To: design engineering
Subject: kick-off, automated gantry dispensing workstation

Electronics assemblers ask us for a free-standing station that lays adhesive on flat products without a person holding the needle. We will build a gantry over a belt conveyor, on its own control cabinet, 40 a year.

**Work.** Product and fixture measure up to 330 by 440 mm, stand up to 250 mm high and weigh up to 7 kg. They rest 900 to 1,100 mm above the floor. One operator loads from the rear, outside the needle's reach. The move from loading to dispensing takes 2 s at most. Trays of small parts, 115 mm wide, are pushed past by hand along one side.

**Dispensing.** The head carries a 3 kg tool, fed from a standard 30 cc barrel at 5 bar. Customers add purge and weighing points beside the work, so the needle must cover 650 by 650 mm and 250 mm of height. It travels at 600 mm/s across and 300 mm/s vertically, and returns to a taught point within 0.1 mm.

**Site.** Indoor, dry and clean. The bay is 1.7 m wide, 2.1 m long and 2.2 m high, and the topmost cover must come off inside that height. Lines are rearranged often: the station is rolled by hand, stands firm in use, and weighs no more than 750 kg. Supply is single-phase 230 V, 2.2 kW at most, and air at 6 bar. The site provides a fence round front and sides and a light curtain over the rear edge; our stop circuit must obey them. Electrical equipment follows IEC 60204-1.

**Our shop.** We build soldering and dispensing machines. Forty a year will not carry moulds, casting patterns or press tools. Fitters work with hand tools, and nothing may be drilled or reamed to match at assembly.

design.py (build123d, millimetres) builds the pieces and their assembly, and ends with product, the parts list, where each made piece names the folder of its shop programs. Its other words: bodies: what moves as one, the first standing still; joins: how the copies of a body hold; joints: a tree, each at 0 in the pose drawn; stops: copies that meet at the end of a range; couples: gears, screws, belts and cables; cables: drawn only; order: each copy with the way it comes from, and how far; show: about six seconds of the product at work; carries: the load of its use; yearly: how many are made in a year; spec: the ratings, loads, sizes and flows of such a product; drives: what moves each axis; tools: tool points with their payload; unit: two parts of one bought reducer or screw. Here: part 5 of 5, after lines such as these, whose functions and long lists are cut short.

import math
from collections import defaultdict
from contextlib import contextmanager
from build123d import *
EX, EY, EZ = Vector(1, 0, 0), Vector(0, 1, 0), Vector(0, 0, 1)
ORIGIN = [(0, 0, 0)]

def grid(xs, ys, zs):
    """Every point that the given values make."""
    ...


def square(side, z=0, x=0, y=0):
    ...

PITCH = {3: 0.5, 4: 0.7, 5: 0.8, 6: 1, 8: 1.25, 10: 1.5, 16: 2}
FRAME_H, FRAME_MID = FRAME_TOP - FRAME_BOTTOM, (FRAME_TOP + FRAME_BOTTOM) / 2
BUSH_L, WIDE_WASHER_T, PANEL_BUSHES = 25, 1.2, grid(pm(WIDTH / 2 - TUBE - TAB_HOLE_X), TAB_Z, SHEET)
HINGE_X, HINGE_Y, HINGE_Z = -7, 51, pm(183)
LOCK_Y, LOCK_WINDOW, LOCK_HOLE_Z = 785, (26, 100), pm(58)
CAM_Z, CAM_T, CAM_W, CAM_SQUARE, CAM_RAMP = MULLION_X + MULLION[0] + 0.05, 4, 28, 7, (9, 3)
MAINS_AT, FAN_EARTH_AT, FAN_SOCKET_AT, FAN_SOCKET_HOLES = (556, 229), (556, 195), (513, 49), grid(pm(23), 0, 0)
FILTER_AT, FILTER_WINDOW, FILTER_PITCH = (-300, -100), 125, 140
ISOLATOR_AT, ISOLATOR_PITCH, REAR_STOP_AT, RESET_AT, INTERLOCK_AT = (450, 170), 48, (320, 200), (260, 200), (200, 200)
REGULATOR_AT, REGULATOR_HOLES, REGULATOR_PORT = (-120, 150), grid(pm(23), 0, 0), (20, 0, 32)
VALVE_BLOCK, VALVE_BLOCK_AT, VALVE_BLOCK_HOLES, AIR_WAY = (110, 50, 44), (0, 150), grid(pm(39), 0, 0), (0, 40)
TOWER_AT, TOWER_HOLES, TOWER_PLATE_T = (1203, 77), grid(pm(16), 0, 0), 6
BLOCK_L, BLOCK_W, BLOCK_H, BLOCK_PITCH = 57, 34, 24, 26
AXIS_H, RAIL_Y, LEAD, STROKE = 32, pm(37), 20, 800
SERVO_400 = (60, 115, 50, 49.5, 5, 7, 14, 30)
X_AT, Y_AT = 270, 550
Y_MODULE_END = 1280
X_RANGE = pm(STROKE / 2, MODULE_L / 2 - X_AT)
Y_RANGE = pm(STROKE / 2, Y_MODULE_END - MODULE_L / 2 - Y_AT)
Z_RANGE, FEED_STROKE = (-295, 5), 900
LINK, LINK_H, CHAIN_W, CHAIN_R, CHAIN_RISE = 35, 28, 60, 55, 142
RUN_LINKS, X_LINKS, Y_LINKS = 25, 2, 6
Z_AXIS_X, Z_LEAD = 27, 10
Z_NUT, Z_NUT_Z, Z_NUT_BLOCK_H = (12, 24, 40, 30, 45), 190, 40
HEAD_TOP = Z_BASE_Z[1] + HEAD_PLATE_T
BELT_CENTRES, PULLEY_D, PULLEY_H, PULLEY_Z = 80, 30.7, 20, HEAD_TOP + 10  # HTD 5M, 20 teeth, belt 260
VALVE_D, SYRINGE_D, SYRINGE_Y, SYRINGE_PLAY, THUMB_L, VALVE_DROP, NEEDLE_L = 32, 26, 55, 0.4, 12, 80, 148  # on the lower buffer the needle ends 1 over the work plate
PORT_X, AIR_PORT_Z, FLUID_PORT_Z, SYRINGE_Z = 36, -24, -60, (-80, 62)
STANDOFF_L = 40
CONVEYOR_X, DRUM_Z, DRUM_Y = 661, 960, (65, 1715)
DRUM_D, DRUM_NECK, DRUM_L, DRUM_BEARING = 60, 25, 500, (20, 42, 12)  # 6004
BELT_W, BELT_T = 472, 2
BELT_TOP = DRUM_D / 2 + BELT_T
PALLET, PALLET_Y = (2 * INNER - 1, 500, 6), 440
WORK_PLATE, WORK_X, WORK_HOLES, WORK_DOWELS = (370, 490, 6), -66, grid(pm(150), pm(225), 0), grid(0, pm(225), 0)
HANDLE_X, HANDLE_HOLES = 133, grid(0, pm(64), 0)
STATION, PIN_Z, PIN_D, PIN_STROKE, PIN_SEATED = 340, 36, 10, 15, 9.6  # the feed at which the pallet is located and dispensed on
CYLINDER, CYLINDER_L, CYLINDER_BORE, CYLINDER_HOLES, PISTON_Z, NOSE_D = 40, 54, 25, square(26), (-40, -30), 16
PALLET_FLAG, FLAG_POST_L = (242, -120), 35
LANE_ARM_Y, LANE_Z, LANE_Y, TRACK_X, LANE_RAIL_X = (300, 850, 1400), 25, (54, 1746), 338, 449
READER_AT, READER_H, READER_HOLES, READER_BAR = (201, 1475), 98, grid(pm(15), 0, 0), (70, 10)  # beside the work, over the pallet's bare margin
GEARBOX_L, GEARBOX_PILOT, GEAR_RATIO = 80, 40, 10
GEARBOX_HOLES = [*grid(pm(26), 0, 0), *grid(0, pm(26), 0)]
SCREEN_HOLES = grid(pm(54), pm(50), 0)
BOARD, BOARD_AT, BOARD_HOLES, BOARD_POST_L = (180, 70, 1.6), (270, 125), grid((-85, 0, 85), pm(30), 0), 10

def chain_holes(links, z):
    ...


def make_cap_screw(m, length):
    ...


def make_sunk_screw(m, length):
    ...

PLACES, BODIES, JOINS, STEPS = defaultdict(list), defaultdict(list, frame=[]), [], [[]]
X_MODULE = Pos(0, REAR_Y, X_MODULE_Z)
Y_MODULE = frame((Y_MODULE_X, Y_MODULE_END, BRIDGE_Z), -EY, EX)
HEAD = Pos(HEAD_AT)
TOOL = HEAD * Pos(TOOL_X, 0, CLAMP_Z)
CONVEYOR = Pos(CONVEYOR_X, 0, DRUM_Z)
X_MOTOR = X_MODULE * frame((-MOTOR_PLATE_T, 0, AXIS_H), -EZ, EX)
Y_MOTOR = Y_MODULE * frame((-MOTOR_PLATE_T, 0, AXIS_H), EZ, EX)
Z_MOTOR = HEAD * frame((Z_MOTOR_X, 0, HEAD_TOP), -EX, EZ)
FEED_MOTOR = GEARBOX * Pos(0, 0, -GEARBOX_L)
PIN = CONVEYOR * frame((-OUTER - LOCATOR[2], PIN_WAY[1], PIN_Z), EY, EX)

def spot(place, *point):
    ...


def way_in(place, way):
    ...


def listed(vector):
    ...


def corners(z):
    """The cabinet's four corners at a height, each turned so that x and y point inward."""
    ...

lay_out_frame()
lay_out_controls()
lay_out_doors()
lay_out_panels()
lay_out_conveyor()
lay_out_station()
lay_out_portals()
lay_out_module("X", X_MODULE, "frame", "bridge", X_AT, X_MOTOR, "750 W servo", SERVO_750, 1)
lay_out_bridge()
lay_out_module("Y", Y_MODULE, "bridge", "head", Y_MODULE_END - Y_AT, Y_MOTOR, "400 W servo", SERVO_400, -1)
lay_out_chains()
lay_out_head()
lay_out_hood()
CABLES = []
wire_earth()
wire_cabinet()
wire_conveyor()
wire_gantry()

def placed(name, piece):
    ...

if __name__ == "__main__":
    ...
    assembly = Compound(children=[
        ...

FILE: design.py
        *placed("Cap screw M8x20", make_cap_screw(8, 20)),  # Cap screw M8x20
        *placed("Cap screw M8x25", make_cap_screw(8, 25)),  # Cap screw M8x25
        *placed("Cap screw M8x70", make_cap_screw(8, 70)),  # Cap screw M8x70
        *placed("Sunk screw M4x10", make_sunk_screw(4, 10)),  # Sunk screw M4x10
        *placed("Sunk screw M5x12", make_sunk_screw(5, 12)),  # Sunk screw M5x12
        *placed("Sunk screw M5x16", make_sunk_screw(5, 16)),  # Sunk screw M5x16
        *placed("Sunk screw M6x25", make_sunk_screw(6, 25)),  # Sunk screw M6x25
        *placed("Sunk screw M10x20", make_sunk_screw(10, 20)),  # Sunk screw M10x20
    ])


def threads(d, points, way, length, male=False, pitch=None):
    return [{"male": male, "d": d, "pitch": pitch or PITCH[d], "from": listed(p), "to": listed(Vector(p) + way * length)} for p in points]


def unit(name, finish, grams, tapped=None, **more):
    return {"bought": name, "finish": finish, "grams": grams, **({"threads": tapped} if tapped else {}), **more}


def hinge(name, on, place, axis=EZ, **more):
    """A body of the same name that turns about an axis of a place."""
    return {"name": name, "type": "hinge", "on": on, "moves": name, "at": listed(place.position), "axis": listed(way_in(place, axis)), **more}


def slide(name, on, moves, place, axis, travel, **more):
    return {"name": name, "type": "slide", "on": on, "moves": moves, "at": listed(place.position), "axis": listed(axis), "range": list(travel), **more}


def thrust(torque, lead):
    """Newtons from a motor's N m, at 90% efficiency."""
    return round(0.9 * 2000 * math.pi * torque / lead)


S235, DC01, STAINLESS, AL6061, AL6063 = "mild steel S235", "steel DC01", "stainless steel 304", "aluminium 6061-T6", "aluminium 6063-T6"
WHITE, GREY, DARK, BLACK, PALE = "#e3e1da paint", "#7f8584 paint", "#5c5859 paint", "black plastic", "light grey plastic"
ANODISED, ZINC, STEEL, RUBBER = "aluminium", "zinc steel", "steel", "black rubber"
GUIDE = "linear guide EGR15U, profile rail with EGH15CA ball blocks"
LONG_SCREW, SHORT_SCREW = "ball screw 1620 C7 with flanged nut and machined ends", "ball screw 1210 C7 with flanged nut and machined ends"
PAIR_7001, PAIR_7000 = "sealed angular contact ball bearing pair 7001 DB, 12 x 28 x 16", "sealed angular contact ball bearing pair 7000 DB, 10 x 26 x 16"
MOTOR_750 = "AC servo motor 230 V 750 W, 2.39 N m, 3000 rpm, 17-bit encoder"
MOTOR_400 = "AC servo motor 230 V 400 W, 1.27 N m, 3000 rpm, 17-bit encoder"
MOTOR_200 = "AC servo motor 230 V 200 W, 0.64 N m, 3000 rpm, 17-bit encoder, with 24 V spring brake"
REDUCER = "planetary gearbox PLE60, 10:1, with input clamp"
SHOT_PIN = "shot-pin air cylinder, bore 25, stroke 15, spring return, hardened 60 degree point, two reed switches"
CHAIN, TRACK = "cable chain 28 x 60, R55, with end brackets and tie combs", "roller track 40 x 40"
FOOT, HINGE, LOCK = "levelling foot M16, 115 mm, with damping pad", "die-cast cabinet hinge 76 x 60", "quarter-turn cabinet lock with detent"
DRUM_LEAD = math.pi * (DRUM_D + BELT_T)  # the belt runs at the speed of its middle layer
DOORS = list(enumerate(corners(FRAME_MID), 1))
HANDLES = ["Lock handle-1", "Bright lock handle-1", "Lock handle-2", "Bright lock handle-2"]

product = {
    "name": "Gantry dispensing workstation",
    "yearly": 40,
    "pieces": {
        "Leg": {"folder": "leg", "material": S235, "finish": WHITE},
        "Long rail": {"folder": "long_rail", "material": S235, "finish": WHITE},
        "Cross rail": {"folder": "cross_rail", "material": S235, "finish": WHITE},
        "Corner plate": {"folder": "corner_plate", "material": S235, "finish": WHITE},
        "Deck lug": {"folder": "deck_lug", "material": S235, "finish": WHITE},
        "Mullion": {"folder": "mullion", "material": S235, "finish": WHITE},
        "Upright": {"folder": "upright", "material": S235, "finish": WHITE},
        "Floor pan": {"folder": "floor_pan", "material": DC01, "finish": WHITE},
        "Fan panel": {"folder": "fan_panel", "material": DC01, "finish": WHITE},
        "Rear panel": {"folder": "rear_panel", "material": DC01, "finish": WHITE},
        "Door": {"folder": "door", "material": DC01, "finish": WHITE},
        "Console": {"folder": "console", "material": DC01, "finish": WHITE},
        "Deck": {"folder": "deck", "material": S235, "finish": "#4b5157 paint"},
        "Control plate": {"folder": "control_plate", "material": S235, "finish": ZINC},
        "Output board": {"folder": "output_board", "material": "FR4", "finish": "green plastic"},
        "Front post": {"folder": "front_post", "material": S235, "finish": WHITE},
        "Front foot": {"folder": "front_foot", "material": S235, "finish": WHITE},
        "Front beam": {"folder": "front_beam", "material": S235, "finish": WHITE},
        "Cleat": {"folder": "cleat", "material": S235, "finish": WHITE},
        "Nut bar": {"folder": "nut_bar", "material": S235, "finish": WHITE},
        "Front cap": {"folder": "front_cap", "material": S235, "finish": WHITE},
        "Rear cap": {"folder": "rear_cap", "material": S235, "finish": WHITE},
        "Tower plate": {"folder": "tower_plate", "material": S235, "finish": WHITE},
        "Rear post": {"folder": "rear_post", "material": S235, "finish": WHITE},
        "Rear foot": {"folder": "rear_foot", "material": S235, "finish": WHITE},
        "Rear beam": {"folder": "rear_beam", "material": S235, "finish": WHITE},
        "Module seat": {"folder": "module_seat", "material": S235, "finish": WHITE},
        "Module body": {"folder": "module_body", "material": AL6063, "finish": ANODISED},
        "Module cover": {"folder": "module_cover", "material": AL6063, "finish": ANODISED},
        "Conveyor rail": {"folder": "conveyor_rail", "material": AL6063, "finish": ANODISED},
        "Lane rail": {"folder": "lane_rail", "material": AL6063, "finish": ANODISED},
        "Bearing housing": {"folder": "bearing_housing", "material": AL6061, "finish": ANODISED},
        "X motor plate": {"folder": "x_motor_plate", "material": AL6061, "finish": ANODISED},
        "Y motor plate": {"folder": "y_motor_plate", "material": AL6061, "finish": ANODISED},
        "End plate": {"folder": "end_plate", "material": AL6061, "finish": ANODISED},
        "Saddle": {"folder": "saddle", "material": AL6061, "finish": ANODISED},
        "Nut block": {"folder": "nut_block", "material": AL6061, "finish": ANODISED},
        "Slider plate": {"folder": "slider_plate", "material": AL6061, "finish": ANODISED},
        "Side plate": {"folder": "side_plate", "material": AL6061, "finish": ANODISED},
        "Front plate": {"folder": "front_plate", "material": AL6061, "finish": ANODISED},
        "Z base": {"folder": "z_base", "material": AL6061, "finish": ANODISED},
        "Head plate": {"folder": "head_plate", "material": AL6061, "finish": ANODISED},
        "Tension plate": {"folder": "tension_plate", "material": AL6061, "finish": ANODISED},
        "Z nut block": {"folder": "z_nut_block", "material": AL6061, "finish": ANODISED},
        "Tail block": {"folder": "tail_block", "material": AL6061, "finish": ANODISED},
        "Ram": {"folder": "ram", "material": AL6061, "finish": ANODISED},
        "Tool seat": {"folder": "tool_seat", "material": AL6061, "finish": ANODISED},
        "Tool cap": {"folder": "tool_cap", "material": AL6061, "finish": ANODISED},
        "Hose post": {"folder": "hose_post", "material": AL6061, "finish": ANODISED},
        "Hose end": {"folder": "hose_end", "material": AL6061, "finish": ANODISED},
        "Left cheek": {"folder": "left_cheek", "material": AL6061, "finish": ANODISED},
        "Right cheek": {"folder": "right_cheek", "material": AL6061, "finish": ANODISED},
        "Drive cheek": {"folder": "drive_cheek", "material": AL6061, "finish": ANODISED},
        "Riser": {"folder": "riser", "material": AL6061, "finish": ANODISED},

        "Jack block": {"folder": "jack_block", "material": AL6061, "finish": ANODISED},
        "Gearbox mount": {"folder": "gearbox_mount", "material": AL6061, "finish": ANODISED},
        "Skid": {"folder": "skid", "material": AL6061, "finish": ANODISED},
        "Pillar": {"folder": "pillar", "material": AL6061, "finish": ANODISED},
        "Guard post": {"folder": "guard_post", "material": AL6061, "finish": ANODISED},
        "Reader bar": {"folder": "reader_bar", "material": AL6061, "finish": ANODISED},
        "Pallet": {"folder": "pallet", "material": AL6061, "finish": ANODISED},
        "Cross plate": {"folder": "cross_plate", "material": AL6061, "finish": "#7d7873 paint"},
        "Bearing retainer": {"folder": "bearing_retainer", "material": S235, "finish": ZINC},
        "Sensor flag": {"folder": "sensor_flag", "material": S235, "finish": ZINC},
        "Tray bracket": {"folder": "tray_bracket", "material": S235, "finish": ZINC},
        "X chain arm": {"folder": "x_chain_arm", "material": S235, "finish": ZINC},
        "Y chain arm": {"folder": "y_chain_arm", "material": S235, "finish": ZINC},
        "Stand": {"folder": "stand", "material": S235, "finish": ZINC},
        "Lane arm": {"folder": "lane_arm", "material": S235, "finish": ZINC},
        "Idler drum": {"folder": "idler_drum", "material": "steel C45", "finish": ZINC},
        "Drive drum": {"folder": "drive_drum", "material": "steel C45", "finish": ZINC},
        "Bridge beam": {"folder": "bridge_beam", "material": S235, "finish": DARK},
        "Bridge foot": {"folder": "bridge_foot", "material": S235, "finish": DARK},
        "Chain tray": {"folder": "chain_tray", "material": DC01, "finish": DARK},
        "Hood": {"folder": "hood", "material": S235, "finish": GREY},
        "Drive guard": {"folder": "drive_guard", "material": DC01, "finish": GREY},
        "Guard back": {"folder": "guard_back", "material": DC01, "finish": GREY},
        "Hose rod": {"folder": "hose_rod", "material": STAINLESS, "finish": "stainless steel"},
        "Slider bed": {"folder": "slider_bed", "material": STAINLESS, "finish": "stainless steel"},
        "Hose saddle": {"folder": "hose_saddle", "material": "phenolic laminate", "finish": "#4d342a plastic"},
        "Work plate": {"folder": "work_plate", "material": AL6061, "finish": "#fbfdff paint"},
        "Shim": {"folder": "shim", "material": STAINLESS, "finish": "stainless steel"},
        "Pallet stop": {"folder": "pallet_stop", "material": AL6061, "finish": "black paint"},
        "Panel tab": {"folder": "panel_tab", "material": S235, "finish": WHITE},
        "Rail seat": {"folder": "rail_seat", "material": S235, "finish": WHITE},
        "Bridge cover": {"folder": "bridge_cover", "material": DC01, "finish": DARK},
        "Nip block": {"folder": "nip_block", "material": "acetal (POM)", "finish": BLACK},
        "Locator plate": {"folder": "locator_plate", "material": AL6061, "finish": ANODISED},
        "Locating vee": {"folder": "locating_vee", "material": "alloy steel 42CrMo4", "finish": "blackened steel"},
        "Long guide rail": unit(GUIDE, STEEL, 1250),
        "Short guide rail": unit(GUIDE, STEEL, 525),
        "Guide block": unit(GUIDE, STEEL, 150, threads(4, square(BLOCK_PITCH, BLOCK_H), -EZ, 6.5)),
        "Ball screw": unit(LONG_SCREW, STEEL, 1550, threads(12, [(0, 0, 68)], EZ, 17, True, 1)),
        "Ball nut": unit(LONG_SCREW, STEEL, 240),
        "Z ball screw": unit(SHORT_SCREW, STEEL, 330, threads(10, [(0, 0, PULLEY_Z)], -EZ, 11, True, 1)),
        "Z ball nut": unit(SHORT_SCREW, STEEL, 150),
        "Lock nut M12": unit("bearing lock nut M12x1 with locking screw", STEEL, 12, threads(12, ORIGIN, EZ, 11, pitch=1)),
        "Lock nut M10": unit("bearing lock nut M10x1 with locking screw", STEEL, 8, threads(10, ORIGIN, EZ, 9, pitch=1)),
        "Thrust pair outer ring": unit(PAIR_7001, STEEL, 30),
        "Thrust pair inner ring": unit(PAIR_7001, STEEL, 12),
        "Z thrust pair outer ring": unit(PAIR_7000, STEEL, 28),
        "Z thrust pair inner ring": unit(PAIR_7000, STEEL, 10),
        "Tail bearing outer ring": {"bought": "BEARING 6001"},
        "Tail bearing inner ring": {"bought": "BEARING 6001"},
        "Z tail bearing outer ring": {"bought": "BEARING 688"},
        "Z tail bearing inner ring": {"bought": "BEARING 688"},
        "Drum bearing outer ring": {"bought": "BEARING 6004"},
        "Drum bearing inner ring": {"bought": "BEARING 6004"},
        "X coupling": unit("double disc coupling with clamp hubs, 9 N m, 40 x 48, bores 19 and 10", ANODISED, 140),
        "Y coupling": unit("double disc coupling with clamp hubs, 5 N m, 34 x 48, bores 14 and 10", ANODISED, 100),
        "Feed coupling": unit("double disc coupling with clamp hubs, 15 N m, 44 x 48, bores 14 and 14", ANODISED, 175),
        "750 W servo stator": unit(MOTOR_750, "black paint", 2150),
        "750 W servo rotor": unit(MOTOR_750, STEEL, 850),
        "400 W servo stator": unit(MOTOR_400, "black paint", 1050),
        "400 W servo rotor": unit(MOTOR_400, STEEL, 280),
        "200 W servo stator": unit(MOTOR_200, "black paint", 1150),
        "200 W servo rotor": unit(MOTOR_200, STEEL, 220),
        "Gearbox case": unit(REDUCER, STEEL, 850, threads(5, GEARBOX_HOLES, -EZ, 10) + threads(5, square(SERVO_400[3], -GEARBOX_L), EZ, 12)),
        "Gearbox input": unit(REDUCER, STEEL, 90),
        "Gearbox output": unit(REDUCER, STEEL, 85),
        "Motor pulley": unit("timing pulley HTD 5M, 20 teeth, clamp hub, bore 14", ANODISED, 30),
        "Screw pulley": unit("timing pulley HTD 5M, 20 teeth, clamp hub, bore 8", ANODISED, 36),
        "Z belt": unit("timing belt HTD 260-5M-9", RUBBER, 10, material="rubber"),
        "Conveyor belt": unit("antistatic conveyor belt 472 x 2 x 3495, with spiral lacing", "#aeb3b5 plastic", 3600, material="rubber"),
        "Buffer": unit("rubber buffer 25 x 25 with M6 stud", RUBBER, 24, threads(6, ORIGIN, -EZ, 12, True)),
        "Z buffer": unit("rubber buffer 10 x 5 with M4 stud", RUBBER, 2, threads(4, ORIGIN, -EZ, 8, True)),
        "Stop buffer": unit("rubber buffer 10 x 10 with M4 stud", RUBBER, 2.5, threads(4, ORIGIN, -EZ, 8, True)),
        "Proximity sensor": unit("inductive proximity sensor, 4 mm range, PNP NC, 24 V 10 mA, IP67", BLACK, 15),
        "Chain run": unit(CHAIN, BLACK, 600),
        "X chain bend": unit(CHAIN, BLACK, 180, threads(4, chain_holes(X_LINKS, CHAIN_RISE), -EZ, 6)),
        "Y chain bend": unit(CHAIN, BLACK, 280, threads(4, chain_holes(Y_LINKS, CHAIN_RISE), -EZ, 6)),
        "Dispensing valve": unit("air-operated needle dispensing valve, shut by a spring, 6 bar", "brass", 620, threads(8, [(0, 0, -VALVE_DROP)], EZ, 10)),
        "Needle": unit("extension nozzle with 16 gauge dispensing needle", "stainless steel", 70, threads(8, ORIGIN, EZ, 8, True)),
        "Syringe": unit("amber syringe barrel 30 cc with air adapter, 7 bar", "#b98a3c plastic", 25),
        "Pilot solenoid": unit("fast 3/2 solenoid valve, normally shut, 24 V 3 W, with push-in fittings for 4 mm tube", BLACK, 90),
        "Pin cylinder": unit(SHOT_PIN, ANODISED, 210, threads(4, CYLINDER_HOLES, -EZ, 10)),
        "Locating pin": unit(SHOT_PIN, STEEL, 70),
        "Pallet handle": unit("bow handle, 128 centres, 32 high, M5", ANODISED, 40, threads(5, HANDLE_HOLES, EZ, 10)),
        "Pallet tag": unit("self-adhesive RFID tag for metal, 30 x 3", PALE, 3),
        "Levelling foot": unit(FOOT, "chrome", 900, threads(16, [(0, 0, 62)], EZ, 98, True)),
        "Foot pad": unit(FOOT, "#9a5228 plastic", 120),
        "Castor": unit("low-built heavy-duty swivel castor, nylon wheel 75 mm, 105 high, 400 kg", ZINC, 1200),
        "Frame leaf": unit(HINGE, "black paint", 90),
        "Door leaf": unit(HINGE, "black paint", 80),
        "Lock case": unit(LOCK, "chrome", 180, threads(4, grid(0, LOCK_HOLE_Z, 0), -EZ, 6)),
        "Lock handle": unit(LOCK, "black paint", 80, threads(5, [(0, 0, CAM_Z + CAM_T)], -EZ, 12)),
        "Bright lock handle": unit(LOCK, "chrome", 80, threads(5, [(0, 0, CAM_Z + CAM_T)], -EZ, 12)),
        "Lock cam": unit("ramped lock cam 80 mm with 7 mm square", ZINC, 55),
        "Fan": unit("fan 140 x 25, 24 V 4 W", BLACK, 190),
        "Fan guard": unit("wire fan guard 140 mm", "chrome", 50),
        "Inlet filter": unit("inlet grille with filter mat 156 x 156", PALE, 110, threads(4, square(FILTER_PITCH), -EZ, 6)),
        "Mains socket": unit("circular mains inlet socket, 3 pins, 250 V 16 A", BLACK, 14, threads(22, ORIGIN, EZ, 14, True, 1)),
        "Union nut": {"bought": "ISO4035 M16x1.5"},
        "Fan socket": unit("flanged plug and socket, 2 pins, 24 V", BLACK, 12, threads(4, FAN_SOCKET_HOLES, EZ, 6)),
        "Filter regulator": unit("air filter regulator G1/4 with gauge, drain and venting shut-off, 10 bar in, 6 bar out at most", PALE, 320, threads(4, REGULATOR_HOLES, EZ, 6)),
        "Main switch": unit("rotary main switch, 2 poles, 230 V 25 A", "red plastic", 160, threads(4, square(ISOLATOR_PITCH), -EZ, 6)),
        "Stop button": unit("emergency stop button 22 mm, 2 NC, 24 V", "red plastic", 60, threads(22, ORIGIN, EZ, 14, True, 1)),
        "Reset button": unit("blue push button 22 mm, 1 NO, 24 V", "blue plastic", 35, threads(22, ORIGIN, EZ, 14, True, 1)),
        "Start button": unit("green push button 22 mm, 1 NO, 24 V", "green plastic", 35, threads(22, ORIGIN, EZ, 14, True, 1)),
        "Stop box": unit("surface box for one 22 mm button, 68 x 68 x 60", "yellow plastic", 80),
        "Ring nut": unit("ring nut M22x1", BLACK, 3, threads(22, ORIGIN, EZ, 5, pitch=1)),
        "Touch panel": unit("touch panel 4.3 inch, 24 V 7 W", BLACK, 300, threads(4, SCREEN_HOLES, -EZ, 6)),
        "Signal tower": unit("folding LED signal tower, three lamps, 24 V 5 W", "white plastic", 450, threads(4, TOWER_HOLES, EZ, 8)),
        "Work light": unit("LED machine light 245 mm, 24 V 6 W", "#fbfdff plastic", 300),
        "Trunking": unit("PVC cable trunking 60 x 80", PALE, 430),
        "Roller track": unit(TRACK, ANODISED, 1400, threads(6, grid(0, LANE_ARM_Y, 0), EZ, 9)),
        "Track roller": unit(TRACK, BLACK, 9),
        "Profile cap": unit("end cap for 40 x 40 profile", BLACK, 6),
        "Cross cap": unit("end cap 15 x 80", BLACK, 5),
        "Pallet reader": unit("RFID read head, 13.56 MHz, 30 mm range, 24 V 3 W", BLACK, 350, threads(4, READER_HOLES, -EZ, 8)),
        "Servo drive": unit("servo drive 230 V, 5.5 A rated and 17 A peak, EtherCAT, with two-channel STO and 24 V logic supply", BLACK, 1000),
        "Motion controller": unit("four-axis motion controller, EtherCAT, 24 V 8 W", PALE, 550),
        "Mains filter": unit("mains filter 250 V 16 A", ZINC, 300),
        "Valve block": unit("air manifold with dump valve and 3/2 valve, each 24 V 3 W, barrel regulator, gauge and 6 bar relief valve", ANODISED, 800, threads(4, VALVE_BLOCK_HOLES, EZ, 6)),
        "Breaker": unit("circuit breaker C16, 2 poles, 230 V, with rail clip", PALE, 220),
        "Contactor": unit("contactor 230 V 18 A, coil 24 V, with mirror contact and rail clip", PALE, 480),
        "Power supply": unit("power supply 230 V to 24 V 5 A, with rail clip", ANODISED, 800),
        "Safety relay": unit("configurable safety relay 24 V, two two-channel input circuits, 2 instant and 4 delayed outputs, feedback input, monitored reset, with rail clip", "yellow plastic", 450),
        "Terminal row": unit("row of terminal blocks 4 mm2, each with a rail clip", PALE, 350),
        "DIN rail": unit("top-hat rail 35 x 7.5", ZINC, 160),
        "Wire duct": unit("slotted wiring duct 60 x 60", PALE, 400),
        "Earth bar": unit("brass earth bar, 9 ways", "brass", 120),
        "Earth lug": unit("ring terminal M4, 2.5 mm2", "brass", 0.4),
        "Earth strap": unit("tinned copper earth strap 8 x 1, holes for M5 and M4", ZINC, 2),
        "Main gland": unit("push-in membrane gland 64, for 13 cables", RUBBER, 16, material="rubber"),
        "Feed gland": unit("push-in membrane gland 32, for two 5 mm cables", RUBBER, 6, material="rubber"),
        "Console gland": unit("push-in membrane gland 32, for one 5 mm and two 4 mm cables", RUBBER, 6, material="rubber"),
        "Reader gland": unit("push-in membrane gland 32, for a 5 mm and a 4 mm cable", RUBBER, 6, material="rubber"),
        "Post gland": unit("push-in membrane gland 20, for a 5 mm and a 4 mm cable", RUBBER, 2, material="rubber"),
        "Pin gland": unit("push-in membrane gland 20, for two 4 mm cables", RUBBER, 2, material="rubber"),
        "Stop gland": unit("push-in membrane gland 20, for one 4 mm cable", RUBBER, 2, material="rubber"),
        "Air gland": unit("push-in membrane gland 20, for four 4 mm tubes or cables", RUBBER, 2, material="rubber"),
        "Beam grommet": unit("push-in grommet 20", RUBBER, 1.5, material="rubber"),
        "Lamp grommet": unit("push-in grommet 12", RUBBER, 1, material="rubber"),
        "Hose grommet": unit("push-in grommet 18", RUBBER, 1, material="rubber"),
        "Large washer": unit("hardened washer DIN 6340, 8.4 x 23 x 4", ZINC, 11),
        "Thumb screw": unit("knurled nylon thumb screw M5 x 12", BLACK, 1.7, threads(5, ORIGIN, -EZ, THUMB_L, True)),
        "Door foam": unit("self-adhesive foam strip 30 x 6", RUBBER, 10, material="foam"),
        "Interlock socket": unit("panel socket, 8 pins, 24 V, for a guard switch or light curtain", "chrome", 20, threads(16, ORIGIN, EZ, 12, True, 1.5)),
        "Wire saddle": unit("self-adhesive cable clip with latch, base 25 x 25", PALE, 3),
        "Slot nut": unit("T-slot nut M6, slot 8", ZINC, 12, threads(6, [(0, 0, -2)], -EZ, 8.5)),
        "Slot nut M3": unit("T-slot nut M3, slot 8", ZINC, 13, threads(3, [(0, 0, -2)], -EZ, 8.5)),
        "Weld bush": unit("tapped steel weld bush M5, 16 x 25", WHITE, 38, threads(5, [(0, 0, BUSH_L)], -EZ, 10), material=S235),
        "Standoff M3x10": unit("steel hexagon spacer M3 x 10, male and female", ZINC, 2, threads(3, ORIGIN, -EZ, 6, True) + threads(3, [(0, 0, BOARD_POST_L)], -EZ, 7.5)),
        "Standoff M3x35": unit("steel hexagon spacer M3 x 35, male and female", ZINC, 6, threads(3, ORIGIN, -EZ, 6, True) + threads(3, [(0, 0, FLAG_POST_L)], -EZ, 7.5)),
        "Standoff M4x40": unit("steel hexagon spacer M4 x 40, male and female", ZINC, 14, threads(4, ORIGIN, -EZ, 8, True) + threads(4, [(0, 0, STANDOFF_L)], -EZ, 10)),
        "Dowel 5x16": {"bought": "ISO2338 5x16"},
        "Diamond pin": unit("hardened and ground dowel pin 5 m6 x 16, with diamond head", STEEL, 2),
        "Nut M4": {"bought": "ISO4032 M4"},
        "Nut M5": {"bought": "ISO4032 M5"},
        "Nut M6": {"bought": "ISO4032 M6"},
        "Nut M16": {"bought": "ISO4032 M16"},
        "Earth stud": {"bought": "STUD M4x10"},
        "Jack screw": {"bought": "ISO4026 M6x40"},
        "Toothed washer": unit("toothed lock washer DIN 6797 A, M4", ZINC, 0.15),
        "Toothed washer M5": unit("toothed lock washer DIN 6797 A, M5", ZINC, 0.25),
        "Washer M5": {"bought": "ISO7089 M5"},
        "Wide washer M5": unit("wide washer ISO 7093, 5.3 x 15 x 1.2", ZINC, 1.5),
        "Stud M6x20": {"bought": "ROD M6x20"},
        "Button screw M4x6": {"bought": "ISO7380 M4x6"},
        "Button screw M4x8": {"bought": "ISO7380 M4x8"},
        "Button screw M4x10": {"bought": "ISO7380 M4x10"},
        "Button screw M4x12": {"bought": "ISO7380 M4x12"},
        "Button screw M5x10": {"bought": "ISO7380 M5x10"},
        "Button screw M6x12": {"bought": "ISO7380 M6x12"},
        "Cap screw M3x6": {"bought": "ISO4762 M3x6"},
        "Cap screw M3x10": {"bought": "ISO4762 M3x10"},
        "Cap screw M3x12": {"bought": "ISO4762 M3x12"},
        "Cap screw M4x12": {"bought": "ISO4762 M4x12"},
        "Cap screw M4x16": {"bought": "ISO4762 M4x16"},
        "Cap screw M4x20": {"bought": "ISO4762 M4x20"},
        "Cap screw M4x30": {"bought": "ISO4762 M4x30"},
        "Cap screw M4x35": {"bought": "ISO4762 M4x35"},
        "Cap screw M5x12": {"bought": "ISO4762 M5x12"},
        "Cap screw M5x16": {"bought": "ISO4762 M5x16"},
        "Cap screw M5x20": {"bought": "ISO4762 M5x20"},
        "Cap screw M5x25": {"bought": "ISO4762 M5x25"},
        "Cap screw M5x40": {"bought": "ISO4762 M5x40"},
        "Cap screw M6x16": {"bought": "ISO4762 M6x16"},
        "Cap screw M6x20": {"bought": "ISO4762 M6x20"},
        "Cap screw M6x25": {"bought": "ISO4762 M6x25"},
        "Cap screw M6x40": {"bought": "ISO4762 M6x40"},
        "Cap screw M6x45": {"bought": "ISO4762 M6x45"},
        "Cap screw M8x16": {"bought": "ISO4762 M8x16"},
        "Cap screw M8x20": {"bought": "ISO4762 M8x20"},
        "Cap screw M8x25": {"bought": "ISO4762 M8x25"},
        "Cap screw M8x70": {"bought": "ISO4762 M8x70"},
        "Sunk screw M4x10": {"bought": "ISO10642 M4x10"},
        "Sunk screw M5x12": {"bought": "ISO10642 M5x12"},
        "Sunk screw M5x16": {"bought": "ISO10642 M5x16"},
        "Sunk screw M6x25": {"bought": "ISO10642 M6x25"},
        "Sunk screw M10x20": {"bought": "ISO10642 M10x20"},
    },
    "bodies": dict(BODIES),
    # Screws of the gantry, the conveyor drive and the lock cams are set with medium thread locker, which is not listed
    "joins": JOINS,
    "joints": [
        slide("x", "frame", "bridge", X_MODULE * Pos(X_AT, 0, AXIS_H), EX, X_RANGE),
        slide("y", "bridge", "head", Y_MODULE * Pos(Y_MODULE_END - Y_AT, 0, AXIS_H), EY, Y_RANGE),
        slide("z", "head", "ram", HEAD * Pos(Z_AXIS_X, 0, Z_NUT_Z), EZ, Z_RANGE),
        slide("feed", "frame", "pallet", CONVEYOR * Pos(0, PALLET_Y, BELT_TOP), EY, (0, FEED_STROKE), lifts_off=True),
        slide("pin", "frame", "pin", PIN, EX, (0, PIN_STROKE)),  # it runs its whole stroke only where it finds no pallet
        hinge("x rotor", "frame", X_MOTOR),
        hinge("y rotor", "bridge", Y_MOTOR),
        hinge("z screw", "head", HEAD * Pos(Z_AXIS_X, 0, HEAD_TOP)),
        hinge("z rotor", "head", Z_MOTOR),
        hinge("drive drum", "frame", CONVEYOR * Pos(0, DRUM_Y[1], 0), -EX),
        hinge("idler drum", "frame", CONVEYOR * Pos(0, DRUM_Y[0], 0), -EX),
        hinge("feed rotor", "frame", FEED_MOTOR, -EZ),
        *[hinge(f"door {k}", "frame", at * Pos(HINGE_X, HINGE_Y, 0), range=[0, 180], after={f"lock {k}": 90}, holds_by="hand") for k, at in DOORS],
        *[hinge(f"lock {k}", f"door {k}", at * Pos(0, LOCK_Y, 0), EX, range=[0, 90], holds_by=[f"Lock case-{k}", HANDLES[k - 1]]) for k, at in DOORS],
    ],
    "stops": [
        {"joint": "x", "at": X_RANGE[0], "between": ["Saddle-1", "Buffer-1"]},
        {"joint": "x", "at": X_RANGE[1], "between": ["Saddle-1", "Buffer-3"]},
        {"joint": "y", "at": Y_RANGE[1], "between": ["Saddle-2", "Buffer-5"]},
        {"joint": "y", "at": Y_RANGE[0], "between": ["Saddle-2", "Buffer-7"]},
        {"joint": "z", "at": Z_RANGE[0], "between": ["Z nut block-1", "Z buffer-1"]},
        {"joint": "z", "at": Z_RANGE[1], "between": ["Ram-1", "Z buffer-3"]},
        {"joint": "feed", "at": 0, "between": ["Pallet-1", "Stop buffer-1"]},
        {"joint": "feed", "at": FEED_STROKE, "between": ["Pallet-1", "Stop buffer-2"]},
        *[{"joint": "pin", "at": at, "between": ["Locating pin-1", "Pin cylinder-1"]} for at in (0, PIN_STROKE)],
        *[{"joint": f"door {k}", "at": 0, "between": [f"Door-{k}", f"Door foam-{(k + 1) // 2}"]} for k, _ in DOORS],
    ],
    "couples": [
        {"follows": "x rotor", "drive": "x", "ratio": -360 / LEAD, "between": ["Ball screw-1", "Ball nut-1"], "unit": True},
        {"follows": "y rotor", "drive": "y", "ratio": 360 / LEAD, "between": ["Ball screw-2", "Ball nut-2"], "unit": True},
        {"follows": "z screw", "drive": "z", "ratio": -360 / Z_LEAD, "between": ["Z ball screw-1", "Z ball nut-1"], "unit": True},
        {"follows": "z rotor", "drive": "z screw", "between": ["Motor pulley-1", "Screw pulley-1"], "belt": "Z belt-1"},
        {"follows": "drive drum", "drive": "feed", "ratio": 360 / DRUM_LEAD, "between": ["Drive drum-1", "Pallet-1"], "belt": "Conveyor belt-1"},
        {"follows": "idler drum", "drive": "drive drum", "between": ["Idler drum-1", "Drive drum-1"], "belt": "Conveyor belt-1"},
        {"follows": "feed rotor", "drive": "drive drum", "ratio": GEAR_RATIO, "between": ["Gearbox input-1", "Gearbox output-1"], "unit": True},
    ],
    "drives": [
        {"joint": "x", "by": ["750 W servo stator-1", "750 W servo rotor-1"], "rated": thrust(2.39, LEAD), "peak": thrust(7.1, LEAD), "speed": 600},
        {"joint": "y", "by": ["400 W servo stator-2", "400 W servo rotor-2"], "rated": thrust(1.27, LEAD), "peak": thrust(3.8, LEAD), "speed": 600},
        {"joint": "z", "by": ["200 W servo stator-1", "200 W servo rotor-1"], "rated": thrust(0.6, Z_LEAD), "peak": thrust(1.8, Z_LEAD), "speed": 300, "brake": True},  # less the belt's loss
        {"joint": "feed", "by": ["400 W servo stator-1", "400 W servo rotor-1"], "rated": thrust(1.27, DRUM_LEAD / GEAR_RATIO), "peak": 480, "speed": 400},  # the drive limits the peak to the gearbox's 15 N m
        {"joint": "pin", "by": ["Pin cylinder-1", "Locating pin-1"], "rated": 200, "peak": 245, "speed": 100},  # at 5 and 6 bar, less spring and seals
    ],
    "tools": [
        {"on": "Needle-1", "at": listed(spot(TOOL, 0, 0, -VALVE_DROP - NEEDLE_L)), "payload_kg": 3},
        {"on": "Work plate-1", "at": listed(spot(CONVEYOR, WORK_X, PALLET_Y, BELT_TOP + PALLET[2] + WORK_PLATE[2])), "payload_kg": 7},
    ],
    # 230 V, 10 A: inlet socket, main switch, C16 breaker, filter; then the 24 V supply, and the contactor, terminal row and four drives.
    # All mains wiring is 1.5 mm2. Earth: from the inlet socket straight to the earth bar; from there, each on its own point, filter, supply,
    # drives, control plate, frame, deck and both end panels; a strap to each door. Portals and conveyor are bonded by masked screw seats,
    # each axis by its motor's earth core, and the Y motor plate by a strap to its motor's frame.
    # 24 V, 5 A from the supply, 4.3 A used: the drives' logic, controller, touch panel, safety relay, contactor, fan, sensors, reader and
    # output board. It stays on in any stop, so that encoders and EtherCAT keep the axes' places.
    # Drives 1 to 4 (17 A peak) feed the X (12 A peak), Y (8 A), Z (5 A) and feed (8 A) motors, each by a power and an encoder cable.
    # The X, Y, Z and feed sensor trunks, the pin's reed switches, the reader, the start button and the touch panel go to the controller;
    # EtherCAT joins it to the drives. The feed ramps at 2 m/s2, so that the pallet does not slip on the belt.
    # The output board switches the Z brake (0.3 A), the pilot, dump and pin solenoids (0.13 A each), the work light (0.25 A) and three tower lamps.
    # The four stop buttons lie in the safety relay's first input circuit, the interlock socket in its second; the reset button serves both.
    # Either circuit at once cuts the three solenoids, which shuts the needle and vents the barrel, and has the controller brake the axes;
    # 0.3 s later three outputs open both STO channels of every drive and the brake's 24 V. The fourth delayed output follows the stop
    # buttons alone and drops the contactor, whose mirror contact then bars the reset if it has welded.
    # The gantry has no guard of its own: it runs only with the site's fence round front and sides, and a 14 mm light curtain over the deck's
    # rear edge, plugged into that socket. The fence steps in round the console; reset button and air service lie outside, under the curtain.
    "cables": CABLES,
    "order": STEPS[0],
    "show": [
        {"move": {"feed": STATION, "x": 170, "y": 50}, "seconds": 1.1},
        {"move": {"pin": PIN_SEATED}, "seconds": 0.2},
        {"move": {"z": -291}, "seconds": 1},
        {"move": {"x": 430}, "seconds": 0.6, "steady": True},
        {"move": {"y": 410}, "seconds": 0.7, "steady": True},
        {"move": {"x": 170}, "seconds": 0.6, "steady": True},
        {"move": {"y": 50}, "seconds": 0.7, "steady": True},
        {"move": {"z": 0, "pin": 0}, "seconds": 1},
        {"move": {"feed": FEED_STROKE, "x": 0, "y": 0}, "seconds": 1.6},
    ],
    "carries": [{"on": ["Work plate-1"], "newtons": 70}],
    "spec": {
        "grams": 580000,
        "size": [1525, 1880, 1990],  # as drawn, over motor, feet, air service and hood
        "volts": 230,
        "watts": 2200,
        "flows": [{"of": "adhesive", "bar": 5, "in": listed(spot(TOOL, PORT_X - 1, 0, FLUID_PORT_Z)), "out": listed(spot(TOOL, 0, 0, 1 - VALVE_DROP - NEEDLE_L)), "bore": 1}],
    },
}
